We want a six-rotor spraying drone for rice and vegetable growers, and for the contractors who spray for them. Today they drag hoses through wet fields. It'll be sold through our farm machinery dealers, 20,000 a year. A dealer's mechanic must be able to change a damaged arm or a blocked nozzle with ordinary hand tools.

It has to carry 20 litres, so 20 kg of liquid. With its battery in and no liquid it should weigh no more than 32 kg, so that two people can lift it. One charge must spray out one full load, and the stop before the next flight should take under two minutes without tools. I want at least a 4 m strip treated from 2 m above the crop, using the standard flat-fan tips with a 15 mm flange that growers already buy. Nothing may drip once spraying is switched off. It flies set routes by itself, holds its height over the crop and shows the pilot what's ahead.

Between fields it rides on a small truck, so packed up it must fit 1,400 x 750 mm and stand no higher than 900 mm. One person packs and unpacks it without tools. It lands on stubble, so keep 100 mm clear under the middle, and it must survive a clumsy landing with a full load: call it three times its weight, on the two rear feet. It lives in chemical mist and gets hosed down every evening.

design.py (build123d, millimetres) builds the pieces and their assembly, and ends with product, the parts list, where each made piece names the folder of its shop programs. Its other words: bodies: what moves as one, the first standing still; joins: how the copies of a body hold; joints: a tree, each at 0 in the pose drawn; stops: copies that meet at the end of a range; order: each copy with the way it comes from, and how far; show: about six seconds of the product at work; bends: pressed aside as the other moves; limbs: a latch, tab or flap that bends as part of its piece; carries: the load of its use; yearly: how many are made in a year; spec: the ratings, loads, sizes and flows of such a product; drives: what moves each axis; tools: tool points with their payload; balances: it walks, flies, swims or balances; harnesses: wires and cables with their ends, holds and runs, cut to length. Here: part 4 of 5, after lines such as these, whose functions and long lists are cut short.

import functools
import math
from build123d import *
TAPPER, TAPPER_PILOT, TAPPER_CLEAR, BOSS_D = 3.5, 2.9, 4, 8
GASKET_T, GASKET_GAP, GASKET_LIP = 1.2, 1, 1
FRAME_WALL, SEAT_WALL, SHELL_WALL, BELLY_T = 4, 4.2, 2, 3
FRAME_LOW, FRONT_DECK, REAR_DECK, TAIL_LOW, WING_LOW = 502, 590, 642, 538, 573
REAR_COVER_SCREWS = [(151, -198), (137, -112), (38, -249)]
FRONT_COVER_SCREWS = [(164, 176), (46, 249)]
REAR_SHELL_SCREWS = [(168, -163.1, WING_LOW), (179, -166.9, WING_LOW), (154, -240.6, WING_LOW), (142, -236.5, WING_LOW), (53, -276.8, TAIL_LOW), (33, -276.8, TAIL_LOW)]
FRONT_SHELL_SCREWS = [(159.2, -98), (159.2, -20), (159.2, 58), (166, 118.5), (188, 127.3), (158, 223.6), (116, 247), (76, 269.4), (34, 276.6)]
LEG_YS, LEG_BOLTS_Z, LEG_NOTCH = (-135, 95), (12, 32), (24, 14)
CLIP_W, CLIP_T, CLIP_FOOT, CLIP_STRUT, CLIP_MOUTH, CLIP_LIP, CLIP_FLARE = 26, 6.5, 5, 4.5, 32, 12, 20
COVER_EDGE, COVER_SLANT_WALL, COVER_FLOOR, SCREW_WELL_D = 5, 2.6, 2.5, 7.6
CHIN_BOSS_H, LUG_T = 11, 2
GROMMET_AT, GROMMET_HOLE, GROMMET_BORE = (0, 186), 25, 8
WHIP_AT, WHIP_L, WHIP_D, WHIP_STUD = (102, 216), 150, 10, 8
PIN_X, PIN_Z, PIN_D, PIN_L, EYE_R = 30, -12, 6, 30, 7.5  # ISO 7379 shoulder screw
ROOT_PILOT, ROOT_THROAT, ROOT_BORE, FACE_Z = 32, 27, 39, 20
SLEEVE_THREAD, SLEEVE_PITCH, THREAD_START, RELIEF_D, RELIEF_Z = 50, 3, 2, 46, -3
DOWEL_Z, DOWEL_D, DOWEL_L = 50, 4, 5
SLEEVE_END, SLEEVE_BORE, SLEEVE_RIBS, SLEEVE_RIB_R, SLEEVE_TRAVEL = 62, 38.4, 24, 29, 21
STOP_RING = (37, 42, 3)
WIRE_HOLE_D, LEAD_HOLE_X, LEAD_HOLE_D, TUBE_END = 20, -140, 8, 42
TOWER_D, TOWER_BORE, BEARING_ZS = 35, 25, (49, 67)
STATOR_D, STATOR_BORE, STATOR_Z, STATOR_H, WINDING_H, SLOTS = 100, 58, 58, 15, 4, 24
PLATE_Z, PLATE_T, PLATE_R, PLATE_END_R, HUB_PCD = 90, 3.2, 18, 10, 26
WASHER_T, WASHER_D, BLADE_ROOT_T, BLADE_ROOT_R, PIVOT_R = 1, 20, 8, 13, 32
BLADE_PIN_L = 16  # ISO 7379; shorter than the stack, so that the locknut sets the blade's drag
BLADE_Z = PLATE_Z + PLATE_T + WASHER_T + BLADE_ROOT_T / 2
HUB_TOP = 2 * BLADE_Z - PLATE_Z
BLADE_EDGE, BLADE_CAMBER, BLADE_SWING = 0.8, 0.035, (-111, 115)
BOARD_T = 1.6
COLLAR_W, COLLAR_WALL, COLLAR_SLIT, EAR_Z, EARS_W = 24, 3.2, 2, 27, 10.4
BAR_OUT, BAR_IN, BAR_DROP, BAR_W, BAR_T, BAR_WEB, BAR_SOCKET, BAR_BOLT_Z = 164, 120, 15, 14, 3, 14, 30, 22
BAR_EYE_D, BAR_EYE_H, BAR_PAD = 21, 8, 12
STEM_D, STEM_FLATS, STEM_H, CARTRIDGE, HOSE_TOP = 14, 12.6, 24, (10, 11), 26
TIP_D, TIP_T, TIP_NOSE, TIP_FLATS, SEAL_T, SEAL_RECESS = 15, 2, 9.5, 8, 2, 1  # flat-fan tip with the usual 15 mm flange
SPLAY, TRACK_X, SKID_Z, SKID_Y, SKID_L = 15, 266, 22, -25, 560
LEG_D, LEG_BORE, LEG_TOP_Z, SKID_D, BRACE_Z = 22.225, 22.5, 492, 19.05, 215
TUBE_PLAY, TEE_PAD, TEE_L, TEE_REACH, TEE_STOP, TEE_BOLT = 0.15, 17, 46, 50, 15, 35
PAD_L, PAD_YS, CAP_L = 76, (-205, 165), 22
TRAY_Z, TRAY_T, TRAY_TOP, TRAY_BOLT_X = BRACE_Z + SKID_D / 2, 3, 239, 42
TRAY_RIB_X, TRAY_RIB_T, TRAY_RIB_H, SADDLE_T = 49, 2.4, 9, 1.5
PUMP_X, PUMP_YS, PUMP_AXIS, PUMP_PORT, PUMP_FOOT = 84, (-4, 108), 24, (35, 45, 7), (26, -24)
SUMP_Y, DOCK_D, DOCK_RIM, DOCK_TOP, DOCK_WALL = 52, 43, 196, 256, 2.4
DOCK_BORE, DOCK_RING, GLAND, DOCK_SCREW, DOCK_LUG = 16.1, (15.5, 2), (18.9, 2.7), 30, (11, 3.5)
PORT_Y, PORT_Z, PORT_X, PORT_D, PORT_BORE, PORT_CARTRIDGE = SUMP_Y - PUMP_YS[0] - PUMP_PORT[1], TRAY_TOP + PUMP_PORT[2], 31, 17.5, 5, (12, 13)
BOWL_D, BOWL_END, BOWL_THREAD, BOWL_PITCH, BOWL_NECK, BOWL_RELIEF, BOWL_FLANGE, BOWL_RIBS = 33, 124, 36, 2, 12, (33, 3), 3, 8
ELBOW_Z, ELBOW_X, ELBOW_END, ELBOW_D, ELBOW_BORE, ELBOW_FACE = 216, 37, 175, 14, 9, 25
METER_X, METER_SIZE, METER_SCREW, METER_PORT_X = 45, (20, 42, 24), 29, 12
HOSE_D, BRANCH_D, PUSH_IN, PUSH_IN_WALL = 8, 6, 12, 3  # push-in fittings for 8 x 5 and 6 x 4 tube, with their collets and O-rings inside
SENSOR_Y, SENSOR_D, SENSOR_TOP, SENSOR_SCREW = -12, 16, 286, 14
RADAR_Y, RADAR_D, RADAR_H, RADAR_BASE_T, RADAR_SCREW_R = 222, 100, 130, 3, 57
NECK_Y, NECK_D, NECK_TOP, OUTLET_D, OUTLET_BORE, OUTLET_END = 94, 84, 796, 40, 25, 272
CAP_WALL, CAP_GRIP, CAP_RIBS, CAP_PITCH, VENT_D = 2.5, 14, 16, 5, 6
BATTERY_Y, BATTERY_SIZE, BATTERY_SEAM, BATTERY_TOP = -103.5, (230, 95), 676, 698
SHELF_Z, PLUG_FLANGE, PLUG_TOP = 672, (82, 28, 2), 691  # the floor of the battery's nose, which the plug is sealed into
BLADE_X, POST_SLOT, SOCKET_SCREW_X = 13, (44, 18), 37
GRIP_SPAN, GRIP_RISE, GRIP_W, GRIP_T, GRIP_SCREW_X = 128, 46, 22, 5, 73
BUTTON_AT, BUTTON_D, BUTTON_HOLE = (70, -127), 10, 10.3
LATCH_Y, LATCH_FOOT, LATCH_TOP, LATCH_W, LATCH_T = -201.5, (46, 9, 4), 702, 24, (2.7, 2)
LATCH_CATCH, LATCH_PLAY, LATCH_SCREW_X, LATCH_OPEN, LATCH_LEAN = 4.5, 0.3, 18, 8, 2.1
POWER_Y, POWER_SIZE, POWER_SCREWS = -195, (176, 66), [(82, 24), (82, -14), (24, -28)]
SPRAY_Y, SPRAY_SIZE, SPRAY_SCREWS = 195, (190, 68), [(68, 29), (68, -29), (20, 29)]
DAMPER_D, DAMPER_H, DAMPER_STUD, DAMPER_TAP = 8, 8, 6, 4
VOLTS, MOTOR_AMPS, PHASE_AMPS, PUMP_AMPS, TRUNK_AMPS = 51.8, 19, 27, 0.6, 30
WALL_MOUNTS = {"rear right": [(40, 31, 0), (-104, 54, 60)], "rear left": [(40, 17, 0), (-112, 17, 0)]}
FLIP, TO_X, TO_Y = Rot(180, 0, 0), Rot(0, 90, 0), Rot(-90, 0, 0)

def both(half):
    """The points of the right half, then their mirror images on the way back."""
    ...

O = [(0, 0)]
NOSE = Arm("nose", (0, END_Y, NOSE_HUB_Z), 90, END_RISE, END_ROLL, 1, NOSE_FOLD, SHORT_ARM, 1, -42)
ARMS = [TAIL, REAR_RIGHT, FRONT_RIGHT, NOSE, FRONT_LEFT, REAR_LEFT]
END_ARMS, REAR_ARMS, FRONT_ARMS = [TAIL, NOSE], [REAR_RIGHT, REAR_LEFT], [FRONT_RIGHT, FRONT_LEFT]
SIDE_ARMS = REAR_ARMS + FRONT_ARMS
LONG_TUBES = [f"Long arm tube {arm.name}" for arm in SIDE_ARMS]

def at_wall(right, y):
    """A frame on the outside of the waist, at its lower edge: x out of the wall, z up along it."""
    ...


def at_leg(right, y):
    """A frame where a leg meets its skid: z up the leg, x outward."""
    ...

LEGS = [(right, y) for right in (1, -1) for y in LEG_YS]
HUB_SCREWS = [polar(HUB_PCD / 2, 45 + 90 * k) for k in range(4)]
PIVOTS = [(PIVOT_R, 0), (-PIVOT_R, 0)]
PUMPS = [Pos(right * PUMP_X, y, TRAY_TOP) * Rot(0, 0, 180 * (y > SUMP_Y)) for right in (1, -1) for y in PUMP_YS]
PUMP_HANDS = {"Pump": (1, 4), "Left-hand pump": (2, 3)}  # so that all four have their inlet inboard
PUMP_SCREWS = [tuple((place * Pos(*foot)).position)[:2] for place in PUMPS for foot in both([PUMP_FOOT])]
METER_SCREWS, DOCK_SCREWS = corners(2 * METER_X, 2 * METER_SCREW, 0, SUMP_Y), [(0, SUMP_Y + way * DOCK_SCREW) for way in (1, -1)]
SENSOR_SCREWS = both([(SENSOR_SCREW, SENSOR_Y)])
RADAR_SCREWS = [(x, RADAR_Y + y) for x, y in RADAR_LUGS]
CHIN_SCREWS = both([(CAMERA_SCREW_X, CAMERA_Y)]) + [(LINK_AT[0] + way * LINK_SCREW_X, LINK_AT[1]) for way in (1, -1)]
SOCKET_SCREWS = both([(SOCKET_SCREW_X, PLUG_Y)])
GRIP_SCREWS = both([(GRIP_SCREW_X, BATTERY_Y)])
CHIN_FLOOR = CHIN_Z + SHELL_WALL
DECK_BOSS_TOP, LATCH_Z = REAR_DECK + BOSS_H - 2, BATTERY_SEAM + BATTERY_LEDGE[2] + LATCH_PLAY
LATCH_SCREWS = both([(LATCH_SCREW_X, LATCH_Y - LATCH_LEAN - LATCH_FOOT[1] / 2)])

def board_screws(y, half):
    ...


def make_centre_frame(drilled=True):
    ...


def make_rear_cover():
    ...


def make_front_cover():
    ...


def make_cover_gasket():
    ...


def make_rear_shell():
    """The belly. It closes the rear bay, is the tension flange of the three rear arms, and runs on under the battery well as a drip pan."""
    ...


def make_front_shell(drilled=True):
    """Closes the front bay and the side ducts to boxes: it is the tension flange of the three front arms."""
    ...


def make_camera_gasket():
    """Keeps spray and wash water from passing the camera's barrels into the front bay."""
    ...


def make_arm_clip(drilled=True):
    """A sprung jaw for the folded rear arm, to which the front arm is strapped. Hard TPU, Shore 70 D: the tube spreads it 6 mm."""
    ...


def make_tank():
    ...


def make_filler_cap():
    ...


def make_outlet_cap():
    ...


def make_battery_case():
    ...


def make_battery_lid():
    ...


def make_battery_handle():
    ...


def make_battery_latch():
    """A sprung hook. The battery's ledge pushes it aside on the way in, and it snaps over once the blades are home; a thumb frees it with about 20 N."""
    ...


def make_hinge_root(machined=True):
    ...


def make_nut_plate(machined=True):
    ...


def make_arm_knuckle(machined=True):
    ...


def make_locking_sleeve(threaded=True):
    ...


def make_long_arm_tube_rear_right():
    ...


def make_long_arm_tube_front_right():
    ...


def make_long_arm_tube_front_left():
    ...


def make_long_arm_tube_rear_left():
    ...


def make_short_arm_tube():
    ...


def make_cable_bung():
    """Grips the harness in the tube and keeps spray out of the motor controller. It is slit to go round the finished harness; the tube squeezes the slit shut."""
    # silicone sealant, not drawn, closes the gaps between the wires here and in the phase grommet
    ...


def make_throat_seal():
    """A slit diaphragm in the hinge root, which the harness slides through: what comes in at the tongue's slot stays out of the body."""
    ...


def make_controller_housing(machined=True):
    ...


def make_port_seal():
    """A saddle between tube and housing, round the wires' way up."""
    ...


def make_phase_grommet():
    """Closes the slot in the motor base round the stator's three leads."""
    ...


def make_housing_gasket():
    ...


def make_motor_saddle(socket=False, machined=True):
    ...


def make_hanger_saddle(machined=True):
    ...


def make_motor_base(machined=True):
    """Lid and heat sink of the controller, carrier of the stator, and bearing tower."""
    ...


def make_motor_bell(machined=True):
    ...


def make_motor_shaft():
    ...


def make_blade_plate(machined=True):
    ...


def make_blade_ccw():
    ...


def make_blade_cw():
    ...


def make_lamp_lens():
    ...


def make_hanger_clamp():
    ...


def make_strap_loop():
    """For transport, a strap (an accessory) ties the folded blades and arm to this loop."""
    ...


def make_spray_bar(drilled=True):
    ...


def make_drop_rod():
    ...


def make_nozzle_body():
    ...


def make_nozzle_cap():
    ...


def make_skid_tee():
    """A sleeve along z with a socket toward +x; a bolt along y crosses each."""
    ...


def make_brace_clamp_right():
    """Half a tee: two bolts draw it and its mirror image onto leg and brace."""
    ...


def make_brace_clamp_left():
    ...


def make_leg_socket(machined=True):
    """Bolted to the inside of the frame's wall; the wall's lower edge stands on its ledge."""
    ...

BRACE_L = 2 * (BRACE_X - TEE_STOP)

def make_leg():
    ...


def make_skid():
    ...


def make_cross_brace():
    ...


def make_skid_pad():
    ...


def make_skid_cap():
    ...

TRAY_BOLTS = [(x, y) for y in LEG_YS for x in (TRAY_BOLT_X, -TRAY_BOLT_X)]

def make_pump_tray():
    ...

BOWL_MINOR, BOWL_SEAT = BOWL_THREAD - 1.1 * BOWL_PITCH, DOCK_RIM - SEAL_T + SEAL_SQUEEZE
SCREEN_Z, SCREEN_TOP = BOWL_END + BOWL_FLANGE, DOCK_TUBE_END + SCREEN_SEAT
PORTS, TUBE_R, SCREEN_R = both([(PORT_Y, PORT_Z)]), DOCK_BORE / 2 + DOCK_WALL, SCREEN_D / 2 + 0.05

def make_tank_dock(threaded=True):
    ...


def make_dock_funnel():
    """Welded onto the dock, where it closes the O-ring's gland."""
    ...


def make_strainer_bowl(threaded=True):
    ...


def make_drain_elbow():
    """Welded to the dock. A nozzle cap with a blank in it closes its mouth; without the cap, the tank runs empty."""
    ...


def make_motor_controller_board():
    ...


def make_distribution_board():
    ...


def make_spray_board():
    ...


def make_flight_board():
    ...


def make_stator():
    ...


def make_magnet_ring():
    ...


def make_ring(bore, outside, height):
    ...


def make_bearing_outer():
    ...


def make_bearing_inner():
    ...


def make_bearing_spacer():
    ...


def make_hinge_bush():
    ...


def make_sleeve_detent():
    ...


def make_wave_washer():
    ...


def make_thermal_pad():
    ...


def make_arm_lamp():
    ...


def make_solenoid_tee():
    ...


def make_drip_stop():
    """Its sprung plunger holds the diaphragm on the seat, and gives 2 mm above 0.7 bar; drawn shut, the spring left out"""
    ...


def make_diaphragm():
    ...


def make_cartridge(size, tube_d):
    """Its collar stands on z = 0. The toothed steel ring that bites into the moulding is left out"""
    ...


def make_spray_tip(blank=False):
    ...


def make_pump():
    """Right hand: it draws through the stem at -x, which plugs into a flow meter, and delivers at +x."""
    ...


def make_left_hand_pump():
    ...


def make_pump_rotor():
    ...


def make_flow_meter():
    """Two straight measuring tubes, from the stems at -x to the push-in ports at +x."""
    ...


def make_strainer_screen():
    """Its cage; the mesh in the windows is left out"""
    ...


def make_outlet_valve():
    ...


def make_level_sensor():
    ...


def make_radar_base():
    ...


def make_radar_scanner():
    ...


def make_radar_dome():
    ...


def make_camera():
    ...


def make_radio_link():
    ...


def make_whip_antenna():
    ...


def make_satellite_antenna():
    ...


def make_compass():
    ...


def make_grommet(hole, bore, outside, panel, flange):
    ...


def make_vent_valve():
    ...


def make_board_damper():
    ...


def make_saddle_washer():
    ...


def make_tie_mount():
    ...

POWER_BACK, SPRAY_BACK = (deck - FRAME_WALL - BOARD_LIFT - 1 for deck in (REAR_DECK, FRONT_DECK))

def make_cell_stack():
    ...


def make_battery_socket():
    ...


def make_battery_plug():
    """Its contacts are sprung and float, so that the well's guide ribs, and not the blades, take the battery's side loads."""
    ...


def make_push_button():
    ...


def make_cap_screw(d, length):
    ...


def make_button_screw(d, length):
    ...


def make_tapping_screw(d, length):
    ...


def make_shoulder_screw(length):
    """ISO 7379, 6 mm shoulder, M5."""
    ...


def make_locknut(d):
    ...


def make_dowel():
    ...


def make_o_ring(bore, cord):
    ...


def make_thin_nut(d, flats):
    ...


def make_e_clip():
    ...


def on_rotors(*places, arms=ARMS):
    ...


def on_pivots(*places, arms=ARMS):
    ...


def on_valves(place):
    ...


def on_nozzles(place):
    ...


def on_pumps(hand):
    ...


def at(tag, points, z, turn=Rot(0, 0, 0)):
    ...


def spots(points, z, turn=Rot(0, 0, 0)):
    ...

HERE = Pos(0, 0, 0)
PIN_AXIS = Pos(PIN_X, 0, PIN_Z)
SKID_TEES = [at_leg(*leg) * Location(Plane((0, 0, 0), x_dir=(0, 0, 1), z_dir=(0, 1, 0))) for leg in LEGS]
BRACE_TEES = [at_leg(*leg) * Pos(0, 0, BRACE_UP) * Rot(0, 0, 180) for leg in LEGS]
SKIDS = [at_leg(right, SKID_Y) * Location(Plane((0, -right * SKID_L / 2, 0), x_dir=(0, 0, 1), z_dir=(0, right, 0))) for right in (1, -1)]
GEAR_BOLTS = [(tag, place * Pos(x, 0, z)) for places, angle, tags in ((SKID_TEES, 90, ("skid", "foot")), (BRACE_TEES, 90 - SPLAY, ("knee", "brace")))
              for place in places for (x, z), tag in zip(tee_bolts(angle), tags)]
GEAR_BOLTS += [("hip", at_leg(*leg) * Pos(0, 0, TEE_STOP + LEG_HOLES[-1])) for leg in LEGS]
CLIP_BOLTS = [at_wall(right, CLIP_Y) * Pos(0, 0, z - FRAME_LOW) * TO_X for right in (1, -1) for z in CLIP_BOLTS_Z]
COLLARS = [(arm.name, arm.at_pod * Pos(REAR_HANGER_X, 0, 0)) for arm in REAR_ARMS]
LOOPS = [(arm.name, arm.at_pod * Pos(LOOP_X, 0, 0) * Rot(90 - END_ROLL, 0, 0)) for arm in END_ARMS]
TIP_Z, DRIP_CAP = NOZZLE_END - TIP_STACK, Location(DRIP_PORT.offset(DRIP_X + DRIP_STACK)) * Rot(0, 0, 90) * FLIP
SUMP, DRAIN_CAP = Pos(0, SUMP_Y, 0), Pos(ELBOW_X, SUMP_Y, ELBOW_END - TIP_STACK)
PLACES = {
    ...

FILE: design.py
    "Magnet ring": on_rotors(HERE),
    "Motor shaft": on_rotors(HERE),
    "Retainer washer": on_rotors(Pos(0, 0, BEARING_ZS[0] - WASHER_T)),
    "Retainer screw": on_rotors(Pos(0, 0, BEARING_ZS[0] - WASHER_T) * FLIP),
    "Blade plate": on_rotors(Pos(0, 0, PLATE_Z), Pos(0, 0, HUB_TOP) * FLIP),
    "Hub screw": on_rotors(*spots(HUB_SCREWS, HUB_TOP)),
    "Blade bolt": on_pivots(Pos(0, 0, PLATE_Z + BLADE_PIN_L) * FLIP),
    "Blade nut washer": on_pivots(Pos(0, 0, HUB_TOP)),
    "Blade nut": on_pivots(Pos(0, 0, HUB_TOP + WASHER_T)),
    "Blade washer": on_pivots(Pos(0, 0, PLATE_Z + PLATE_T), Pos(0, 0, BLADE_Z + BLADE_ROOT_T / 2)),
    "Blade CCW": on_pivots(Pos(0, 0, BLADE_Z), arms=[arm for arm in ARMS if arm.spin > 0]),
    "Blade CW": on_pivots(Pos(0, 0, BLADE_Z), arms=[arm for arm in ARMS if arm.spin < 0]),
    "Hanger clamp": COLLARS,
    "Strap loop": LOOPS,
    "Drop rod": [(arm.name, arm.at_bar) for arm in SIDE_ARMS],
    "Spray bar": [(arm.name, arm.at_bar) for arm in SIDE_ARMS],
    "Solenoid tee": on_valves(HERE),
    "Bar bolt": on_valves(Pos(0, BAR_PAD + LUG_T, BAR_BOLT_Z) * TO_Y),
    "Bar nut": on_valves(Pos(0, -BAR_PAD, BAR_BOLT_Z) * TO_Y * FLIP),
    "Nozzle body": on_nozzles(HERE),
    "Nozzle clip": on_nozzles(Pos(0, 0, BAR_EYE_H) * Rot(0, 0, 90)),
    "Hose cartridge": on_nozzles(Pos(0, 0, STEM_H)),
    "Diaphragm": on_nozzles(DRIP_CAP),
    "Drip stop": on_nozzles(DRIP_CAP),
    "Tip seal": on_nozzles(Pos(0, 0, TIP_Z + TIP_T)) + [("drain", DRAIN_CAP * Pos(0, 0, TIP_T))],
    "Spray tip": on_nozzles(Pos(0, 0, TIP_Z)),
    "Nozzle cap": on_nozzles(Pos(0, 0, TIP_Z)) + [("drain", DRAIN_CAP)],
    "Leg socket": [("gear", at_wall(*leg)) for leg in LEGS],
    "Socket screw": [("gear", at_wall(*leg) * Pos(0, 0, z) * TO_X) for leg in LEGS for z in LEG_BOLTS_Z],
    "Leg": [("gear", at_leg(*leg) * Pos(0, 0, TEE_STOP)) for leg in LEGS],
    "Skid tee": [("gear", place) for place in SKID_TEES],
    "Brace clamp right": [("gear", place) for place in BRACE_TEES],
    "Brace clamp left": [("gear", place) for place in BRACE_TEES],
    "Skid": [("gear", place) for place in SKIDS],
    "Skid pad": [("gear", place * Pos(0, 0, y - SKID_Y + SKID_L / 2)) for place in SKIDS for y in PAD_YS],
    "Skid cap": [("gear", place * end) for place in SKIDS for end in (FLIP, Pos(0, 0, SKID_L))],
    "Cross brace": [("gear", Pos(-BRACE_L / 2, y, BRACE_Z) * TO_X) for y in LEG_YS],
    "Gear bolt": [(tag, place * TO_Y * Pos(0, 0, TEE_PAD)) for tag, place in GEAR_BOLTS],
    "Tray bolt": at("tray", TRAY_BOLTS, TRAY_Z + TRAY_T),
    "Saddle washer": at("tray", TRAY_BOLTS, TRAY_Z - SKID_D),
    "Clamp bolt": [(tag, place * Pos(0, EARS_W / 2, EAR_Z) * TO_Y) for tag, place in COLLARS + LOOPS] + [("clip", place * Pos(0, 0, CLIP_FOOT)) for place in CLIP_BOLTS],
    "Locknut": [(tag, place * TO_Y * FLIP * Pos(0, 0, TEE_PAD)) for tag, place in GEAR_BOLTS] + at("tray", TRAY_BOLTS, TRAY_Z - SKID_D - SADDLE_T, FLIP)
    + [(tag, place * Pos(0, -EARS_W / 2, EAR_Z) * TO_Y * FLIP) for tag, place in COLLARS + LOOPS] + [("clip", place * FLIP * Pos(0, 0, FRAME_WALL)) for place in CLIP_BOLTS],
    "Pump tray": [("tray", HERE)],
    "Pump": on_pumps("Pump"),
    "Pump rotor": on_pumps("Pump"),
    "Left-hand pump": on_pumps("Left-hand pump"),
    "Left-hand pump rotor": on_pumps("Left-hand pump"),
    "Tank dock": [("tray", SUMP)],
    "Dock seal": [("tray", SUMP * Pos(0, 0, DOCK_TOP - GLAND[1] / 2))],
    "Dock funnel": [("tray", SUMP * Pos(0, 0, DOCK_TOP))],
    "Port cartridge": [("tray", SUMP * Rot(0, 0, half) * Pos(PORT_X, y, z) * TO_X) for half in (0, 180) for y, z in PORTS],
    "Strainer screen": [("tray", SUMP * Pos(0, 0, SCREEN_Z))],
    "Bowl seal": [("tray", SUMP * Pos(0, 0, BOWL_SEAT))],
    "Strainer bowl": [("tray", SUMP)],
    "Drain elbow": [("tray", SUMP * Pos(ELBOW_X, 0, 0))],
    "Drain blank": [("drain", DRAIN_CAP)],
    "Flow meter": [("tray", SUMP * Rot(0, 0, half) * Pos(METER_X, 0, TRAY_TOP)) for half in (0, 180)],
    "Level sensor": at("tray", [(0, SENSOR_Y)], TRAY_TOP),
    "Radar base": at("tray", [(0, RADAR_Y)], TRAY_TOP),
    "Radar scanner": at("tray", [(0, RADAR_Y)], TRAY_TOP),
    "Radar dome": at("tray", [(0, RADAR_Y)], TRAY_TOP + RADAR_BASE_T),
    "Body screw": at("rear cover", both(REAR_COVER_SCREWS), REAR_DECK + COVER_FLOOR) + at("front cover", both(FRONT_COVER_SCREWS), FRONT_DECK + GASKET_GAP + COVER_FLOOR)
    + [("rear shell", Pos(x, y, z - BELLY_T) * FLIP) for x, y, z in both(REAR_SHELL_SCREWS)] + at("front shell", both(FRONT_SHELL_SCREWS), FRAME_LOW - BELLY_T, FLIP)
    + at("chin", CHIN_SCREWS, CHIN_FLOOR + CHIN_BOSS_H + 1 + LUG_T) + at("socket", SOCKET_SCREWS, DECK_BOSS_TOP + LUG_T)
    + at("tray", PUMP_SCREWS + METER_SCREWS + SENSOR_SCREWS, TRAY_TOP + LUG_T) + at("dock", DOCK_SCREWS, TRAY_TOP + DOCK_LUG[1])
    + at("radar", RADAR_SCREWS, TRAY_TOP + RADAR_BASE_T + SHELL_WALL)
    + at("handle", GRIP_SCREWS, BATTERY_TOP + GRIP_T) + at("plug", SOCKET_SCREWS, SHELF_Z + PLUG_FLANGE[2]) + at("latch", LATCH_SCREWS, DECK_BOSS_TOP + LATCH_FOOT[2]),
    "Board screw": at("body", board_screws(POWER_Y, POWER_SCREWS), POWER_BACK - BOARD_T, FLIP) + at("body", board_screws(SPRAY_Y, SPRAY_SCREWS), SPRAY_BACK - BOARD_T, FLIP),
}


def copies(name, piece):
    return [place * piece for _, place in PLACES[name]]


def named(name, *tags):
    """The names of a piece's copies, or of those that belong to the given parts."""
    return [f"{name}-{k}" for k, (tag, _) in enumerate(PLACES[name], 1) if not tags or tag in tags]


if __name__ == "__main__":
    assembly = Compound(children=[
        *copies("Centre frame", make_centre_frame()),  # Centre frame
        *copies("Rear cover", make_rear_cover()),  # Rear cover
        *copies("Front cover", make_front_cover()),  # Front cover
        *copies("Cover gasket", make_cover_gasket()),  # Cover gasket
        *copies("Rear shell", make_rear_shell()),  # Rear shell
        *copies("Front shell", make_front_shell()),  # Front shell
        *copies("Arm clip", make_arm_clip()),  # Arm clip
        *copies("Tank", make_tank()),  # Tank
        *copies("Filler cap", make_filler_cap()),  # Filler cap
        *copies("Vent valve", make_vent_valve()),  # Vent valve
        *copies("Filler seal", make_ring(NECK_D - 10, NECK_D + 3, SEAL_T)),  # Filler seal
        *copies("Outlet cap", make_outlet_cap()),  # Outlet cap
        *copies("Outlet valve", make_outlet_valve()),  # Outlet valve
        *copies("Battery case", make_battery_case()),  # Battery case
        *copies("Battery lid", make_battery_lid()),  # Battery lid
        *copies("Battery handle", make_battery_handle()),  # Battery handle
        *copies("Cell stack", make_cell_stack()),  # Cell stack
        *copies("Battery plug", make_battery_plug()),  # Battery plug
        *copies("Battery button", make_push_button()),  # Battery button
        *copies("Button nut", make_thin_nut(BUTTON_D, 16)),  # Button nut
        *copies("Battery socket", make_battery_socket()),  # Battery socket
        *copies("Battery latch", make_battery_latch()),  # Battery latch
        *copies("Terminal screw", make_button_screw(5, 10)),  # Terminal screw
        *copies("Distribution board", make_distribution_board()),  # Distribution board
        *copies("Spray board", make_spray_board()),  # Spray board
        *copies("Flight board", make_flight_board()),  # Flight board
        *copies("Board damper", make_board_damper()),  # Board damper
        *copies("Damper screw", make_button_screw(3, 5)),  # Damper screw
        *copies("Satellite antenna", make_satellite_antenna()),  # Satellite antenna
        *copies("Compass", make_compass()),  # Compass
        *copies("Camera", make_camera()),  # Camera
        *copies("Camera gasket", make_camera_gasket()),  # Camera gasket
        *copies("Radio link", make_radio_link()),  # Radio link
        *copies("Whip antenna", make_whip_antenna()),  # Whip antenna
        *copies("Antenna nut", make_thin_nut(WHIP_STUD, 13)),  # Antenna nut
        *copies("Grommet", make_grommet(GROMMET_HOLE, GROMMET_BORE, 31, SHELL_WALL, 2)),  # Grommet
        *copies("Tie mount", make_tie_mount()),  # Tie mount
        *copies("Hinge root", make_hinge_root()),  # Hinge root
        *copies("Nut plate", make_nut_plate()),  # Nut plate
        *copies("Root screw", make_cap_screw(5, 20)),  # Root screw
        *copies("Throat seal", make_throat_seal()),  # Throat seal
        *copies("Hinge pin", make_shoulder_screw(PIN_L)),  # Hinge pin
        *copies("Hinge washer", make_ring(5.3, 10, WASHER_T)),  # Hinge washer
        *copies("Hinge nut", make_locknut(5)),  # Hinge nut
        *copies("Hinge bush", make_hinge_bush()),  # Hinge bush
        *copies("Arm knuckle", make_arm_knuckle()),  # Arm knuckle
        *copies("Tube dowel", make_dowel()),  # Tube dowel
        *copies("Sleeve detent", make_sleeve_detent()),  # Sleeve detent
        *copies("Locking sleeve", make_locking_sleeve()),  # Locking sleeve
        *copies("Sleeve stop", make_ring(*STOP_RING)),  # Sleeve stop
        *copies("Long arm tube rear right", make_long_arm_tube_rear_right()),  # Long arm tube rear right
        *copies("Long arm tube front right", make_long_arm_tube_front_right()),  # Long arm tube front right
        *copies("Long arm tube front left", make_long_arm_tube_front_left()),  # Long arm tube front left
        *copies("Long arm tube rear left", make_long_arm_tube_rear_left()),  # Long arm tube rear left
        *copies("Short arm tube", make_short_arm_tube()),  # Short arm tube
        *copies("Cable bung", make_cable_bung()),  # Cable bung
        *copies("Lead grommet", make_grommet(LEAD_HOLE_D, 5, 12, 1.5, 1.8)),  # Lead grommet
        *copies("Port seal", make_port_seal()),  # Port seal
        *copies("Controller housing", make_controller_housing()),  # Controller housing
        *copies("Housing gasket", make_housing_gasket()),  # Housing gasket
        *copies("Motor saddle", make_motor_saddle()),  # Motor saddle
        *copies("Hanger saddle", make_hanger_saddle()),  # Hanger saddle
        *copies("Motor screw", make_cap_screw(4, 60)),  # Motor screw
        *copies("Lid screw", make_cap_screw(3, 10)),  # Lid screw
        *copies("Motor base", make_motor_base()),  # Motor base
        *copies("Phase grommet", make_phase_grommet()),  # Phase grommet
        *copies("Motor controller board", make_motor_controller_board()),  # Motor controller board
        *copies("Thermal pad", make_thermal_pad()),  # Thermal pad
        *copies("Controller screw", make_button_screw(3, 8)),  # Controller screw
        *copies("Stator", make_stator()),  # Stator
        *copies("Bearing outer ring", make_bearing_outer()),  # Bearing outer ring
        *copies("Bearing inner ring", make_bearing_inner()),  # Bearing inner ring
        *copies("Bearing spacer", make_bearing_spacer()),  # Bearing spacer
        *copies("Wave washer", make_wave_washer()),  # Wave washer
        *copies("Lamp lens", make_lamp_lens()),  # Lamp lens
        *copies("Arm lamp", make_arm_lamp()),  # Arm lamp
        *copies("Motor bell", make_motor_bell()),  # Motor bell
        *copies("Magnet ring", make_magnet_ring()),  # Magnet ring
        *copies("Motor shaft", make_motor_shaft()),  # Motor shaft
        *copies("Retainer washer", make_ring(5.3, 15, WASHER_T)),  # Retainer washer
        *copies("Retainer screw", make_button_screw(5, 10)),  # Retainer screw
        *copies("Blade plate", make_blade_plate()),  # Blade plate
        *copies("Hub screw", make_cap_screw(3, 22)),  # Hub screw
        *copies("Blade bolt", make_shoulder_screw(BLADE_PIN_L)),  # Blade bolt
        *copies("Blade nut washer", make_ring(5.3, 10, WASHER_T)),  # Blade nut washer
        *copies("Blade nut", make_locknut(5)),  # Blade nut
        *copies("Blade washer", make_ring(PIN_D + 0.2, WASHER_D, WASHER_T)),  # Blade washer
        *copies("Blade CCW", make_blade_ccw()),  # Blade CCW
        *copies("Blade CW", make_blade_cw()),  # Blade CW
        *copies("Hanger clamp", make_hanger_clamp()),  # Hanger clamp
        *copies("Strap loop", make_strap_loop()),  # Strap loop
        *copies("Drop rod", make_drop_rod()),  # Drop rod
        *copies("Spray bar", make_spray_bar()),  # Spray bar
        *copies("Solenoid tee", make_solenoid_tee()),  # Solenoid tee
        *copies("Bar bolt", make_cap_screw(3, 30)),  # Bar bolt
        *copies("Bar nut", make_locknut(3)),  # Bar nut
        *copies("Nozzle body", make_nozzle_body()),  # Nozzle body
        *copies("Nozzle clip", make_e_clip()),  # Nozzle clip
        *copies("Hose cartridge", make_cartridge(CARTRIDGE, BRANCH_D)),  # Hose cartridge
        *copies("Diaphragm", make_diaphragm()),  # Diaphragm
        *copies("Drip stop", make_drip_stop()),  # Drip stop
        *copies("Tip seal", make_ring(7, TIP_D, SEAL_T)),  # Tip seal
        *copies("Spray tip", make_spray_tip()),  # Spray tip
        *copies("Nozzle cap", make_nozzle_cap()),  # Nozzle cap
        *copies("Leg socket", make_leg_socket()),  # Leg socket
        *copies("Socket screw", make_button_screw(5, 12)),  # Socket screw
        *copies("Leg", make_leg()),  # Leg
        *copies("Skid tee", make_skid_tee()),  # Skid tee
        *copies("Brace clamp right", make_brace_clamp_right()),  # Brace clamp right
        *copies("Brace clamp left", make_brace_clamp_left()),  # Brace clamp left
        *copies("Skid", make_skid()),  # Skid
        *copies("Skid pad", make_skid_pad()),  # Skid pad
        *copies("Skid cap", make_skid_cap()),  # Skid cap
        *copies("Cross brace", make_cross_brace()),  # Cross brace
        *copies("Gear bolt", make_cap_screw(4, 40)),  # Gear bolt
        *copies("Tray bolt", make_cap_screw(4, 30)),  # Tray bolt
        *copies("Saddle washer", make_saddle_washer()),  # Saddle washer
        *copies("Clamp bolt", make_cap_screw(4, 16)),  # Clamp bolt
        *copies("Locknut", make_locknut(4)),  # Locknut
        *copies("Pump tray", make_pump_tray()),  # Pump tray
        *copies("Pump", make_pump()),  # Pump
        *copies("Pump rotor", make_pump_rotor()),  # Pump rotor
        *copies("Left-hand pump", make_left_hand_pump()),  # Left-hand pump
        *copies("Left-hand pump rotor", make_pump_rotor()),  # Left-hand pump rotor
        *copies("Tank dock", make_tank_dock()),  # Tank dock
        *copies("Dock seal", make_o_ring(*DOCK_RING)),  # Dock seal
        *copies("Dock funnel", make_dock_funnel()),  # Dock funnel
        *copies("Port cartridge", make_cartridge(PORT_CARTRIDGE, HOSE_D)),  # Port cartridge
        *copies("Strainer screen", make_strainer_screen()),  # Strainer screen
        *copies("Bowl seal", make_ring(BOWL_RELIEF[0], DOCK_D - 1, SEAL_T)),  # Bowl seal
        *copies("Strainer bowl", make_strainer_bowl()),  # Strainer bowl
        *copies("Drain elbow", make_drain_elbow()),  # Drain elbow
        *copies("Drain blank", make_spray_tip(blank=True)),  # Drain blank
        *copies("Flow meter", make_flow_meter()),  # Flow meter
        *copies("Level sensor", make_level_sensor()),  # Level sensor
        *copies("Radar base", make_radar_base()),  # Radar base
        *copies("Radar scanner", make_radar_scanner()),  # Radar scanner
        *copies("Radar dome", make_radar_dome()),  # Radar dome

        *copies("Body screw", make_tapping_screw(TAPPER, 13)),  # Body screw
        *copies("Board screw", make_tapping_screw(2.9, 9.5)),  # Board screw
    ])


# ======== The product ========
NYLON, DIE_CAST = "PA6-GF30", "aluminium A380"
BLACK, CHARCOAL, ORANGE, SILVER, NATURAL = "#1c1c1e plastic", "#38393c plastic", "#f8761e plastic", "#c9cacc paint", "#ece6cf plastic"


def thread(male, d, pitch, start, end, on=Plane.XY):
    return {"male": male, "d": d, "pitch": pitch, "from": list(on.from_local_coords(start)), "to": list(on.from_local_coords(end))}


def threads(male, d, pitch, z0, z1, points=O, on=Plane.XY):
    return [thread(male, d, pitch, (x, y, z0), (x, y, z1), on) for x, y in points]


def unit(name, material, finish, grams, **more):
    return {"bought": name, "material": material, "finish": finish, "grams": grams, **more}


MADE = {
    "Centre frame": (NYLON, CHARCOAL), "Rear cover": ("ASA", ORANGE), "Front cover": ("ASA", ORANGE), "Rear shell": (NYLON, BLACK), "Front shell": (NYLON, BLACK),
    "Arm clip": ("TPU", BLACK), "Tank": ("HDPE", NATURAL), "Filler cap": ("PP", BLACK), "Outlet cap": ("PP", BLACK),
    "Battery case": ("PC-ABS V0", "#b9b7b6 plastic"), "Battery lid": ("PC-ABS V0", "#b9b7b6 plastic"), "Battery handle": (NYLON, BLACK), "Battery latch": (NYLON, BLACK),
    "Distribution board": ("FR4", "green plastic"), "Spray board": ("FR4", "green plastic"), "Flight board": ("FR4", "green plastic"), "Motor controller board": ("FR4", "green plastic"),
    "Hinge root": (DIE_CAST, "black paint"), "Nut plate": (DIE_CAST, "black paint"), "Arm knuckle": (DIE_CAST, "black paint"), "Locking sleeve": (NYLON, CHARCOAL),
    **dict.fromkeys([*LONG_TUBES, "Short arm tube"], ("aluminium 7075-T6", "#26262a paint")), "Cable bung": ("rubber EPDM", "black rubber"),
    "Controller housing": (DIE_CAST, SILVER), "Housing gasket": ("silicone", "black rubber"), "Motor saddle": (DIE_CAST, SILVER), "Hanger saddle": (DIE_CAST, SILVER),
    "Cover gasket": ("foam", "black rubber"), "Camera gasket": ("foam", "black rubber"),
    "Throat seal": ("rubber EPDM", "black rubber"), "Port seal": ("rubber EPDM", "black rubber"), "Phase grommet": ("rubber EPDM", "black rubber"),
    "Motor base": (DIE_CAST, SILVER), "Motor bell": (DIE_CAST, SILVER), "Motor shaft": ("stainless steel 304", "stainless steel"), "Lamp lens": ("PC", "#b9f2c4 plastic"),
    "Blade plate": (DIE_CAST, SILVER), "Blade CCW": (NYLON, "#2b2b2d plastic"), "Blade CW": (NYLON, "#2b2b2d plastic"),
    "Hanger clamp": (NYLON, CHARCOAL), "Strap loop": (NYLON, CHARCOAL), "Drop rod": ("aluminium 6061-T6", "#3a3b3e paint"), "Spray bar": (NYLON, CHARCOAL),
    "Nozzle body": ("PP-GF30", BLACK), "Nozzle cap": ("PP-GF30", "#14a066 plastic"),
    **dict.fromkeys(["Tank dock", "Dock funnel", "Strainer bowl", "Drain elbow"], ("PP-GF30", BLACK)),
    "Leg socket": (DIE_CAST, "black paint"), "Leg": ("aluminium 6061-T6", "#2c2d30 paint"), "Skid": ("aluminium 6061-T6", "#2c2d30 paint"),
    "Cross brace": ("aluminium 6061-T6", "#2c2d30 paint"), "Skid tee": (NYLON, BLACK), "Brace clamp right": (NYLON, BLACK), "Brace clamp left": (NYLON, BLACK),
    "Skid pad": ("foam", "black rubber"), "Skid cap": ("rubber EPDM", "black rubber"), "Pump tray": (NYLON, BLACK), "Radar dome": ("ASA", CHARCOAL),
}
MADE_THREADS = {  # those of the mouldings are cut afterwards, not formed in the mould
    "Hinge root": threads(True, SLEEVE_THREAD, SLEEVE_PITCH, FACE_Z, THREAD_START),
    "Locking sleeve": threads(False, SLEEVE_THREAD, SLEEVE_PITCH, THREAD_START, FACE_Z + 1),
    "Tank dock": threads(False, BOWL_THREAD, BOWL_PITCH, DOCK_RIM, DOCK_RIM + BOWL_NECK),
    "Strainer bowl": threads(True, BOWL_THREAD, BOWL_PITCH, BOWL_SEAT + BOWL_NECK, BOWL_SEAT + BOWL_RELIEF[1]),
}
MOTOR = "frameless outer-rotor brushless motor 100 x 15, 75 rpm/V, 51.8 V 2400 W"
PUMP = "diaphragm pump with DC motor, 48 V 30 W, 1.5 l/min at 3 bar, 4.5 bar bypass valve, 8 mm stem and push-in port, IP67"
RADAR = "24 GHz scanning radar with its motor and a fixed altimeter antenna in its base, 12 V 12 W, CAN, IP67"
SHOULDER_THREAD = threads(True, 5, 0.8, -2.4, -9.5)
BOUGHT = {
    "Stator": unit(MOTOR, "electrical steel, copper", "#5a3420 paint", 370),
    "Magnet ring": unit(MOTOR, "steel, neodymium", "#75767a paint", 150),
    "Bearing outer ring": {"bought": "BEARING 6001"},
    "Bearing inner ring": {"bought": "BEARING 6001"},
    "Bearing spacer": unit("ground spacer sleeve 12.1 x 16 x 10", "steel", "steel", 6.8),
    "Wave washer": unit("wave spring washer for bearing 6001, 27.6 x 23 x 0.3, 40 N", "spring steel", "bright steel", 0.43, flexible=True),
    "Hinge pin": unit("shoulder screw 6 x 30, M5, ISO 7379, 12.9, zinc flake", "alloy steel 12.9", "zinc steel", 10.4, threads=SHOULDER_THREAD),
    "Blade bolt": unit("shoulder screw 6 x 16, M5, ISO 7379, 12.9, zinc flake", "alloy steel 12.9", "zinc steel", 7.3, threads=SHOULDER_THREAD),
    "Hinge bush": unit("flanged plain bush 6 x 8 x 10, flange 12, plastic", "PA6", "grey plastic", 0.4),
    "Blade washer": unit("ptfe washer 6.2 x 20 x 1", "PTFE", "white plastic", 0.6),
    "Retainer washer": unit("large or penny washer ISO7093 M5, 15 x 1, zinc steel", "steel", "zinc steel", 1.2),
    "Thermal pad": unit("self-adhesive thermal pad 32 x 16 x 1, 6 W/mK", "silicone", "grey plastic", 1),
    "Arm lamp": unit("LED lamp disc 31 mm, 12 V 1 W", "aluminium", "white plastic", 4),
    "Solenoid tee": unit("solenoid valve 12 V 2 W, push-in ports, one 8 mm inlet, two 6 mm outlets, FKM, IP67", "PP", BLACK, 32),
    "Drip stop": unit("check valve end cap with sprung plunger 0.7 bar, bayonet", "PP", BLACK, 7),
    "Diaphragm": unit("check valve diaphragm 18 x 1.5, FKM", "rubber FKM", "black rubber", 0.5),
    "Hose cartridge": unit("press-in push-in cartridge for 6 mm tube, 10 x 11, FKM", "POM, stainless steel", "grey plastic", 1.2),
    "Spray tip": unit("flat-fan spray tip 110-01", "stainless steel 316", "stainless steel", 6),
    "Tip seal": unit("flat seal 15 x 7 x 2, FKM", "rubber FKM", "black rubber", 0.5),
    "Filler seal": unit("flat seal 87 x 74 x 2, FKM", "rubber FKM", "black rubber", 4),
    "Dock seal": {"bought": "ORING 15.5x2", "material": "rubber FKM"},
    "Outlet valve": unit("self-closing tank valve with 50-mesh strainer and FKM flange seal", "PP", "grey plastic", 14),
    **{name + part: unit(f"{PUMP}, {hand} hand", *data) for name, hand in zip(PUMP_HANDS, ("right", "left"))
       for part, data in (("", ("PP, steel", CHARCOAL, 200)), (" rotor", ("steel, copper", "steel", 75)))},
    "Flow meter": unit("two-channel electromagnetic flow meter, 0.25 to 5 l/min, 8 mm stems and push-in ports, 12 V 0.5 W, CAN in and out, IP67", "PP", BLACK, 45),
    "Port cartridge": unit("press-in push-in cartridge for 8 mm tube, 12 x 13, FKM", "POM, stainless steel", "grey plastic", 1.8),
    "Strainer screen": unit("line strainer element 16 x 102, 80 mesh", "PP, stainless steel", "grey plastic", 6),
    "Bowl seal": unit("flat seal 42 x 33 x 2, FKM", "rubber FKM", "black rubber", 1.9),
    "Drain blank": unit("blank spray tip", "stainless steel 316", "stainless steel", 6),
    "Level sensor": unit("capacitive level sensor 12 V 0.1 W, NPN open collector, IP67", "PBT", BLACK, 18),
    "Radar base": unit(RADAR, "aluminium, PBT", "dark grey paint", 380),
    "Radar scanner": unit(RADAR, "aluminium, FR4", "aluminium", 240),
    "Camera": unit("FPV camera with two LED lamps behind sealed glasses, 12 V 6 W", "aluminium, glass", "black paint", 70),
    "Radio link": unit("radio and video link module 2.4 GHz, 12 V 4 W", "aluminium", "aluminium", 55),
    "Whip antenna": unit("whip antenna 2.4 GHz, M8 stud, with coax lead", "TPU", BLACK, 20, threads=threads(True, WHIP_STUD, 1.25, 9, 0)),
    "Satellite antenna": unit("active helical RTK GNSS antenna 28 x 58, sealed M8 stud, with coax lead", "ABS, brass", BLACK, 25, threads=threads(True, WHIP_STUD, 1.25, -9, 0)),
    "Compass": unit("three-axis compass module, I2C, 3.3 V 0.01 W, self-adhesive", "FR4, ABS", BLACK, 3),
    "Grommet": unit("split rubber grommet for a 25 mm hole, 25 x 8, 2 mm panel", "rubber", "black rubber", 4.4, flexible=True),
    "Lead grommet": unit("rubber grommet for an 8 mm hole, 8 x 5, 1.5 mm panel", "rubber", "black rubber", 0.5, flexible=True),
    "Vent valve": unit("snap-in duckbill vent valve for a 6 mm hole, FKM", "rubber FKM", "black rubber", 0.4),
    "Saddle washer": unit("nylon saddle washer M4 for 19 mm tube", "PA6", BLACK, 0.4),
    "Tie mount": unit("self-adhesive cable tie mount 13 x 13", "PA6", BLACK, 0.4),
    "Board damper": unit("rubber buffer mount 8 x 8 M3, stud 6 mm and tapped hole", "steel, rubber", "black rubber", 1.4,
                         threads=threads(True, 3, 0.5, 0, -DAMPER_STUD) + threads(False, 3, 0.5, DAMPER_H, DAMPER_H - DAMPER_TAP)),
    "Cell stack": unit("lithium polymer battery 14S 51.8 V 18 Ah 160 A, 280 A for 10 s, with protection board, current sensor, CAN, fuse and thermistors",
                       "lithium pouch cells", "aluminium", 5850),
    "Battery plug": unit("blade connector 2-pole 200 A, 300 A for 10 s, 2 data pins, battery half with floating contacts and flange seal", "PBT, copper", BLACK, 85),
    "Battery socket": unit("blade connector 2-pole 200 A, 300 A for 10 s, 2 data pins, board half with M5 terminals and flange seal", "PBT, copper", BLACK, 80,
                           threads=threads(False, 5, 0.8, POWER_BACK - REAR_DECK, 0, both([(BLADE_X, 0)]))),
    "Battery button": unit("sealed push button with charge lamp, M10x1, 3 V 0.1 A", "stainless steel", "stainless steel", 6, threads=threads(True, BUTTON_D, 1, 0, -12)),
    "Sleeve stop": unit("flat rubber ring 37 x 42 x 3, EPDM", "rubber EPDM", "black rubber", 1.1),
    "Sleeve detent": unit("push-in stem bumper 5 mm for a 3 mm hole, polyurethane rubber, Shore 80 A", "rubber", "black rubber", 0.07),
    **{name: {"bought": f"{size} with locking patch", "material": "stainless steel 304"} for name, size in {
        "Root screw": "ISO4762 M5x20", "Motor screw": "ISO4762 M4x60", "Lid screw": "ISO4762 M3x10", "Hub screw": "ISO4762 M3x22", "Controller screw": "ISO7380 M3x8",
        "Retainer screw": "ISO7380 M5x10", "Terminal screw": "ISO7380 M5x10", "Socket screw": "ISO7380 M5x12", "Damper screw": "ISO7380 M3x5"}.items()},
    **{name: {"bought": size, "material": "stainless steel 304"} for name, size in {
        "Bar bolt": "ISO4762 M3x30", "Gear bolt": "ISO4762 M4x40", "Tray bolt": "ISO4762 M4x30", "Clamp bolt": "ISO4762 M4x16", "Hinge nut": "ISO7040 M5",
        "Blade nut": "ISO7040 M5", "Bar nut": "ISO10511 M3", "Locknut": "ISO10511 M4", "Hinge washer": "ISO7089 M5", "Blade nut washer": "ISO7089 M5",
        "Nozzle clip": "DIN6799 12", "Button nut": "ISO4035 M10x1", "Antenna nut": "ISO4035 M8", "Body screw": "TAPPING 3.5x13", "Board screw": "TAPPING 2.9x9.5",
        "Tube dowel": "ISO2338 4x5"}.items()},
}
PIECES = {name: {"folder": name.lower().replace(" ", "_"), "material": material, "finish": finish, **({"threads": MADE_THREADS[name]} if name in MADE_THREADS else {})}
          for name, (material, finish) in MADE.items()} | BOUGHT

ARM_PIECES = ["Arm knuckle", "Hinge bush", "Tube dowel", "Sleeve detent", "Sleeve stop", "Cable bung", *LONG_TUBES, "Short arm tube", "Controller housing", "Housing gasket",
              "Port seal", "Lid screw", "Motor base", "Motor controller board", "Thermal pad", "Controller screw", "Stator", "Bearing outer ring", "Lamp lens", "Arm lamp", "Hanger clamp",
              "Strap loop", "Clamp bolt", "Locknut", "Drop rod", "Spray bar", "Solenoid tee", "Bar bolt", "Bar nut", "Nozzle body", "Nozzle clip", "Drip stop", "Tip seal",
              "Spray tip", "Nozzle cap", "Phase grommet", "Lead grommet", "Motor saddle", "Hanger saddle", "Motor screw", "Wave washer", "Diaphragm", "Hose cartridge"]
ROTOR_PIECES = ["Motor bell", "Magnet ring", "Motor shaft", "Bearing inner ring", "Retainer washer", "Retainer screw", "Blade plate", "Hub screw", "Blade bolt", "Blade nut",
                "Blade washer", "Blade nut washer", "Bearing spacer"]
UP, DOWN = Vector(0, 0, 1), Vector(0, 0, -1)
ROTOR_RPM, PUMP_RPM, RADAR_RPM, PAYLOAD_KG = 3900, 3000, 900, 20
TORQUE_PER_AMP = 0.127  # N m, at 75 rpm a volt
TANK_LIFT, BATTERY_LIFT, SLEEVE_TURN = 480, 200, 360 * SLEEVE_TRAVEL // SLEEVE_PITCH
TRAIL_HUB, TRAIL_BLADE = 30, 82  # both blades trail while a side arm swings in

bodies, joins, joints, stops, drives, bends = {"airframe": ["Centre frame-1"]}, [], [], [], [], []


def of(arm, *names):
    return [copy for name in names for copy in named(name, arm.name)]


def one(arm, *names):
    return of(arm, *names)[0]


def pump(k, part=""):
    return next(copy for hand in PUMP_HANDS for copy in named(hand + part, f"pump {k}"))


def joint(name, kind, on, moves, place, axis, **more):
    joints.append({"name": name, "type": kind, "on": on, "moves": moves, "at": list(place), "axis": list(axis), **more})


def ready_to_fold(arm):
    """Sleeve off, and the blades laid together behind the way that the arm swings."""
    n = arm.name
    return {f"{n} sleeve.turn": SLEEVE_TURN, f"{n} sleeve.slide": SLEEVE_TRAVEL, f"{n} rotor": -arm.blades - arm.side * TRAIL_HUB,
            f"{n} blade 1": -arm.side * TRAIL_BLADE, f"{n} blade 2": arm.side * TRAIL_BLADE}


for arm in ARMS:
    n, pipe = arm.name, one(arm, *LONG_TUBES, "Short arm tube")
    bodies[f"{n} arm"], bodies[f"{n} sleeve"], bodies[f"{n} rotor"] = of(arm, *ARM_PIECES), of(arm, "Locking sleeve"), of(arm, *ROTOR_PIECES)
    first = ready_to_fold(arm)
    if arm in REAR_ARMS:
        ahead = FRONT_ARMS[REAR_ARMS.index(arm)]
        first = ready_to_fold(ahead) | {f"{ahead.name} fold": ahead.fold, "nose rotor": 90 - NOSE.blades} | first
    joint(f"{n} fold", "hinge", "airframe", f"{n} arm", (arm.at_hinge * PIN_AXIS).position, arm.hinge.y_dir, range=[0, arm.fold], after=first,
          holds_by=of(arm, "Locking sleeve", "Hinge root"))  # spread; folded, a rear arm is held by its clip and the others by straps
    joint(f"{n} sleeve", "turn-slide", f"{n} arm", f"{n} sleeve", arm.hinge.offset(DOWEL_Z).origin, arm.hinge.z_dir, range={"slide": [0, SLEEVE_TRAVEL], "turn": [0, SLEEVE_TURN]},
          holds_by=of(arm, "Locking sleeve", "Hinge root"))  # a union nut that rides on the tube: its thread ties seven turns to the slide
    joint(f"{n} rotor", "hinge", f"{n} arm", f"{n} rotor", arm.pod.from_local_coords((0, 0, STATOR_Z)), arm.pod.z_dir)
    bends += [[copy, one(arm, "Locking sleeve")] for copy in of(arm, "Sleeve detent")]
    stops.append({"joint": f"{n} fold", "at": 0, "between": of(arm, "Arm knuckle", "Hinge root")})
    drives.append({"joint": f"{n} rotor", "by": of(arm, "Stator", "Magnet ring"), "rated": round(TORQUE_PER_AMP * PHASE_AMPS, 1), "peak": 6, "speed": 6 * ROTOR_RPM})  # unloaded; 2,500 rpm in a loaded hover
    for k, copy in enumerate(of(arm, "Blade CCW", "Blade CW")):
        bodies[f"{n} blade {k + 1}"] = [copy]
        joint(f"{n} blade {k + 1}", "hinge", f"{n} rotor", f"{n} blade {k + 1}", (arm.at_rotor * Pos(*PIVOTS[k], BLADE_Z)).position, arm.pod.z_dir,
              range=sorted(arm.spin * stop for stop in BLADE_SWING), holds_by=[of(arm, "Blade washer")[2 * k], copy])
    joins += [[pipe, one(arm, "Arm knuckle"), "glue"], [one(arm, "Lamp lens"), pipe, "glue"], [*of(arm, "Arm lamp", "Lamp lens"), "glue"],
              [*of(arm, "Stator", "Motor base"), "glue"], [*of(arm, "Magnet ring", "Motor bell"), "glue"],
              [*of(arm, "Thermal pad", "Motor base"), "glue"], *[[copy, pipe, "press"] for copy in of(arm, "Cable bung", "Sleeve stop")],
              [*of(arm, "Motor shaft", "Motor bell"), "press"], *[[copy, one(arm, "Arm knuckle"), "press"] for copy in of(arm, "Hinge bush", "Tube dowel", "Sleeve detent")],
              [one(arm, "Bearing outer ring"), one(arm, "Motor base"), "press"], [*of(arm, "Throat seal", "Hinge root"), "press"],
              *[[copy, one(arm, "Motor shaft"), "press"] for copy in of(arm, "Bearing inner ring")],
              *[[copy, pipe, "clamp"] for copy in of(arm, "Motor saddle", "Hanger saddle", "Hanger clamp", "Strap loop")], *[[copy, pipe, "snap"] for copy in of(arm, "Lead grommet")]]
    if arm in SIDE_ARMS:
        joins.append([*of(arm, "Drop rod", "Hanger clamp", "Hanger saddle"), "glue"])
        joins += [[copy, body, how] for name, how in (("Hose cartridge", "press"), ("Drip stop", "snap"), ("Nozzle cap", "snap")) for copy, body in zip(of(arm, name), of(arm, "Nozzle body"))]
for k, place in enumerate(PUMPS, 1):
    bodies[f"pump {k} rotor"] = [pump(k, " rotor")]
    joint(f"pump {k}", "hinge", "airframe", f"pump {k} rotor", (place * Pos(0, 0, PUMP_AXIS)).position, (0, 1, 0))
    drives.append({"joint": f"pump {k}", "by": [pump(k), pump(k, " rotor")], "rated": 0.07, "peak": 0.2, "speed": 6 * PUMP_RPM})
bodies |= {"radar scanner": ["Radar scanner-1"], "tank": ["Tank-1", "Outlet valve-1"], "outlet cap": ["Outlet cap-1"], "filler cap": ["Filler cap-1", "Filler seal-1", "Vent valve-1"],
           "battery": [copy for name in PLACES for copy in named(name, "battery", "handle", "plug")]}
joint("radar scan", "hinge", "airframe", "radar scanner", (0, RADAR_Y, TRAY_TOP + 17), UP)
joint("tank lift", "slide", "airframe", "tank", (0, SUMP_Y, FRONT_DECK), UP, range=[0, TANK_LIFT], loose=True)
joint("filler cap", "screw", "tank", "filler cap", (0, NECK_Y, NECK_TOP), UP, pitch=CAP_PITCH, range=[0, 1800], comes_out=True)
joint("outlet cap", "screw", "tank", "outlet cap", (0, SUMP_Y, OUTLET_END), DOWN, pitch=CAP_PITCH, range=[0, 1800], comes_out=True, after={"tank lift": TANK_LIFT})
limbs = [{"name": "battery latch", "of": "Battery latch-1", "box": [[-LATCH_W, LATCH_Y - 8, DECK_BOSS_TOP + 8], [LATCH_W, LATCH_Y + 6, LATCH_TOP + 1]],
          "at": [0, LATCH_Y - 3, DECK_BOSS_TOP + 8], "axis": [1, 0, 0], "range": [0, LATCH_OPEN]}]
joint("battery lift", "slide", "airframe", "battery", (0, BATTERY_Y, REAR_DECK), UP, range=[0, BATTERY_LIFT], comes_out=True, after={"battery latch": LATCH_OPEN},
      holds_by="hand")  # while it is lifted; once seated, the latch hooks over its ledge
drives.append({"joint": "radar scan", "by": ["Radar base-1", "Radar scanner-1"], "rated": 0.02, "peak": 0.06, "speed": 6 * RADAR_RPM})
joins += [["Battery lid-1", "Battery case-1", "weld"], ["Cell stack-1", "Battery case-1", "glue"], ["Filler seal-1", "Filler cap-1", "press"], ["Outlet valve-1", "Tank-1", "snap"],
          ["Vent valve-1", "Filler cap-1", "press"], ["Compass-1", "Front cover-1", "glue"], ["Dock funnel-1", "Tank dock-1", "weld"], ["Drain elbow-1", "Tank dock-1", "weld"],
          *[[copy, "Tank dock-1", "press"] for copy in named("Port cartridge")], [*named("Nozzle cap", "drain"), "Drain elbow-1", "snap"],
          *[[copy, "Centre frame-1", "glue"] for copy in named("Tie mount", "right", "left", *WALL_MOUNTS)],
          *[[copy, under, "glue"] for tag, under in (("tray", "Pump tray-1"), ("belly", "Rear shell-1"), ("chin", "Front shell-1")) for copy in named("Tie mount", tag)],
          *[[f"{name}-{k + 1}", f"Skid-{k // 2 + 1}", "press"] for name in ("Skid pad", "Skid cap") for k in range(4)]]


# ---- Order of assembly
def put(what, way=None, travel=40):
    what = [what] if isinstance(what, str) else list(what)
    return {"put": what} if way is None else {"put": what, "from": list(way), "travel": travel}


def group(name, *steps):
    return {"group": name, "steps": list(steps)}


def frame_of(copy):
    name, _, number = copy.rpartition("-")
    return Plane(PLACES[name][int(number) - 1][1])


def driven(names, travel=45, way=1):
    """One step for each direction, each copy along its own axis."""
    steps = {}
    for copy in names:
        steps.setdefault(tuple(round(v, 5) + 0.0 for v in frame_of(copy).z_dir * way), []).append(copy)
    return [put(same, axis, travel) for axis, same in steps.items()]


def motor_steps(arm):
    n, up = arm.name, arm.pod.z_dir
    lower, upper = zip(of(arm, "Bearing outer ring"), of(arm, "Bearing inner ring"))
    return [put(of(arm, "Motor base")), put(lower, -up, 20), put(of(arm, "Bearing spacer", "Wave washer"), up, 25), put(upper, up, 20),
            put(of(arm, "Phase grommet"), -up, 10), put(of(arm, "Stator"), up),
            group(f"{n} bell", put(of(arm, "Motor bell")), put(of(arm, "Magnet ring"), -up), put(of(arm, "Motor shaft"), up, 60)), put(f"@{n} bell", up),
            put(of(arm, "Retainer washer"), -up), put(of(arm, "Retainer screw"), -up), put(of(arm, "Thermal pad"), -up),
            put(of(arm, "Motor controller board"), -up), put(of(arm, "Controller screw"), -up)]


def quarter_turn(copy):
    cap = frame_of(copy)
    return put(copy, -cap.z_dir, 25) | {"turn": {"at": list(cap.origin), "axis": list(cap.z_dir), "angle": -90}}


def cap_steps(cap, tip, seal):
    up = frame_of(cap).z_dir
    return [group(f"tip in {cap}", put(cap), put(tip, up), put(seal, up)), quarter_turn(cap) | {"put": [f"@tip in {cap}"]}]


def dock_steps():
    return [group("tank dock", put("Tank dock-1"), put("Drain elbow-1", -LEFT, 20), put("Dock seal-1", UP), put("Dock funnel-1", UP), *driven(named("Port cartridge"), 20)),
            {"put": ["@tank dock"], "path": [[0, 0, 0.5], [-8, 0, 0], [0, 0, 90]]}, put(named("Body screw", "dock"), UP),
            group("strainer", put("Strainer bowl-1"), put("Bowl seal-1", UP), put("Strainer screen-1", UP, 90)),
            put("@strainer", DOWN, BOWL_NECK) | {"lead": BOWL_PITCH, "at": [0, SUMP_Y, DOCK_RIM]},
            *cap_steps(*named("Nozzle cap", "drain"), "Drain blank-1", *named("Tip seal", "drain"))]


def plugged_in(what, right):
    """Lowered onto the tray, and pushed inboard into its push-in ports."""
    return {"put": what, "path": [[right * (PUSH_IN + 3), 0, 0], [0, 0, 50]]}


def hanger_steps(arm):
    up, side = arm.bar.z_dir, arm.bar.y_dir * arm.hose_side
    tips = [step for stack in zip(of(arm, "Nozzle cap"), of(arm, "Spray tip"), of(arm, "Tip seal")) for step in cap_steps(*stack)]
    return [put(of(arm, "Spray bar")), put(of(arm, "Nozzle body"), -up), put(of(arm, "Nozzle clip"), -side, 25), put(of(arm, "Hose cartridge"), up, 20),
            *driven(of(arm, "Diaphragm"), 10, -1), *map(quarter_turn, of(arm, "Drip stop")), *tips,
            put(of(arm, "Drop rod"), up), put(of(arm, "Solenoid tee"), side), put(of(arm, "Bar bolt"), side), put(of(arm, "Bar nut"), -side)]


def arm_steps(arm):
    n, out, up = arm.name, arm.pod.x_dir, arm.pod.z_dir
    steps = [put(of(arm, "Arm knuckle")), *driven(of(arm, "Hinge bush"), 15), put(of(arm, *LONG_TUBES, "Short arm tube"), out, 60),
             *driven(of(arm, "Tube dowel", "Sleeve detent"), 10), *[put(of(arm, name), out, arm.length + 60) for name in ("Locking sleeve", "Sleeve stop")]]
    if collar := of(arm, "Hanger clamp", "Strap loop"):
        steps += [put(collar, out, 170), *driven(of(arm, "Clamp bolt", "Locknut"))]
    steps += [*driven(of(arm, "Lead grommet"), 10), put(of(arm, "Cable bung"), out, 135), put(of(arm, "Port seal"), up), put(of(arm, "Controller housing"), up),
              group(f"{n} lamp", put(of(arm, "Lamp lens")), put(of(arm, "Arm lamp"), -out)), put(f"@{n} lamp", out),
              put(of(arm, "Housing gasket"), up), group(f"{n} motor", *motor_steps(arm)), put(f"@{n} motor", up), put(of(arm, "Lid screw"), up),
              put(of(arm, "Motor saddle", "Hanger saddle"), -up), put(of(arm, "Motor screw"), -up, 70)]
    if arm in SIDE_ARMS:
        steps += [group(f"{n} hanger", *hanger_steps(arm)), put(f"@{n} hanger", -up)]
    return [group(f"{n} arm", *steps), put(f"@{n} arm", out, 60), *driven(of(arm, "Hinge pin"), 42), *driven(of(arm, "Hinge washer"), 12), *driven(of(arm, "Hinge nut"), 12),
            put(of(arm, "Throat seal"), -out, 15)]


def propeller_steps(arm):
    up, plates, washers = arm.pod.z_dir, of(arm, "Blade plate"), of(arm, "Blade washer")
    return [group(f"{arm.name} propeller", put(plates[0]), put(of(arm, "Blade bolt"), -up), put(washers[::2], up), put(of(arm, "Blade CCW", "Blade CW"), up),
                  put(washers[1::2], up), put(plates[1], up), put(of(arm, "Blade nut washer"), up), put(of(arm, "Blade nut"), up)),
            put(f"@{arm.name} propeller", up), put(of(arm, "Hub screw"), up)]


def gear_fasteners(tag, which=slice(None)):
    return [*driven(named("Gear bolt", tag)[which]), *driven(named("Locknut", tag)[which], 15)]


def side_steps(k):
    """One skid with its two legs."""
    pair, up, ends = slice(2 * k, 2 * k + 2), frame_of(named("Leg")[2 * k]).z_dir, (Vector(0, -1, 0), Vector(0, 1, 0))
    slid = [put(copy, end, 220) for name in ("Skid tee", "Skid pad", "Skid cap") for copy, end in zip(named(name)[pair], ends)]
    return [put(named("Skid")[k]), *slid, *gear_fasteners("skid", pair), put(named("Leg")[pair], up), *gear_fasteners("foot", pair),
            put(named("Leg socket")[pair], up, 50), *gear_fasteners("hip", pair)]


LEFT = Vector(-1, 0, 0)
order = [
    put("Centre frame-1"),
    *[{"put": of(arm, "Nut plate"), "path": [list(arm.hinge.z_dir * -3), list(arm.pod.z_dir * -120)]} for arm in ARMS],
    *driven(named("Hinge root")), *driven(named("Root screw")),
    put("Arm clip-1", -LEFT), put("Arm clip-2", LEFT), *driven(named("Clamp bolt", "clip"), 20), *driven(named("Locknut", "clip"), 10),
    *driven(named("Tie mount", "right", "left", *WALL_MOUNTS), 10), put("Battery socket-1", UP), put(named("Body screw", "socket"), UP),
    put(["Distribution board-1", "Spray board-1"], DOWN, 140), put(named("Board screw"), DOWN), put(named("Terminal screw"), DOWN),
    put(named("Board damper"), UP), put("Flight board-1", UP), put(named("Damper screw"), UP),
    *[step for arm in ARMS for step in arm_steps(arm)],
    put("Rear shell-1", DOWN, 90), put(named("Body screw", "rear shell"), DOWN), *driven(named("Tie mount", "belly"), 10),
    group("front shell", put("Front shell-1"), put("Grommet-1", UP), group("camera", put("Camera-1"), *driven(["Camera gasket-1"], 10)),
          {"put": ["@camera"], "path": [[0, -8, 0], [0, 0, 50]]}, put("Radio link-1", UP),
          put(named("Body screw", "chin"), UP), put(named("Whip antenna"), DOWN), put(named("Antenna nut", "whip"), UP), put(named("Tie mount", "chin"), DOWN)),
    put("@front shell", DOWN), put(named("Body screw", "front shell"), DOWN),
    group("landing gear", *side_steps(0), put(named("Cross brace"), LEFT), group("left side", *side_steps(1)), put("@left side", LEFT),
          *[put(copy, frame_of(copy).y_dir * way) for hand, way in (("right", -1), ("left", 1)) for copy in named(f"Brace clamp {hand}")], *gear_fasteners("knee"), *gear_fasteners("brace"),
          put("Pump tray-1", UP, 30), put(named("Tray bolt"), UP), put(named("Saddle washer"), DOWN), put(named("Locknut", "tray"), DOWN), put(named("Tie mount", "tray"), UP),
          *dock_steps(), *map(plugged_in, [[copy] for copy in named("Flow meter")], (1, -1)), put("Level sensor-1", UP),
          *[plugged_in([pump(k), pump(k, " rotor")], right) for k, right in enumerate((1, 1, -1, -1), 1)], put(named("Body screw", "tray"), UP),
          put(["Radar base-1", "Radar scanner-1"], UP), put("Radar dome-1", UP, 120), put(named("Body screw", "radar"), UP)),
    put("@landing gear", DOWN, 60), *driven(named("Socket screw"), 20),
    group("front cover", put("Front cover-1"), put(named("Satellite antenna"), UP), put(named("Antenna nut", "satellite"), DOWN, 110), put("Compass-1", DOWN, 100)),
    put("Cover gasket-1", UP), put("@front cover", UP), put(named("Body screw", "front cover"), UP), put("Rear cover-1", UP, 60), put(named("Body screw", "rear cover"), UP),
    group("tank", put("Tank-1"), put("Outlet valve-1", DOWN), put("Outlet cap-1", DOWN, 15) | {"lead": CAP_PITCH, "at": [0, SUMP_Y, OUTLET_END]},
          group("filler cap", put("Filler cap-1"), put("Filler seal-1", DOWN), put("Vent valve-1", UP)),
          put("@filler cap", UP, 15) | {"lead": CAP_PITCH, "at": [0, NECK_Y, NECK_TOP]}),
    put("@tank", UP, TANK_LIFT),
    group("battery", put("Battery case-1"), put("Cell stack-1", UP, 200), put("Battery plug-1", UP), put(named("Body screw", "plug"), UP),
          group("battery lid", put("Battery lid-1"), put("Battery handle-1", UP), put(named("Body screw", "handle"), UP), put("Battery button-1", UP), put("Button nut-1", DOWN)),
          put("@battery lid", UP)),
    put("@battery", UP, BATTERY_LIFT), put("Battery latch-1", UP, 70), put(named("Body screw", "latch"), UP),
    *[step for arm in ARMS for step in propeller_steps(arm)],
]
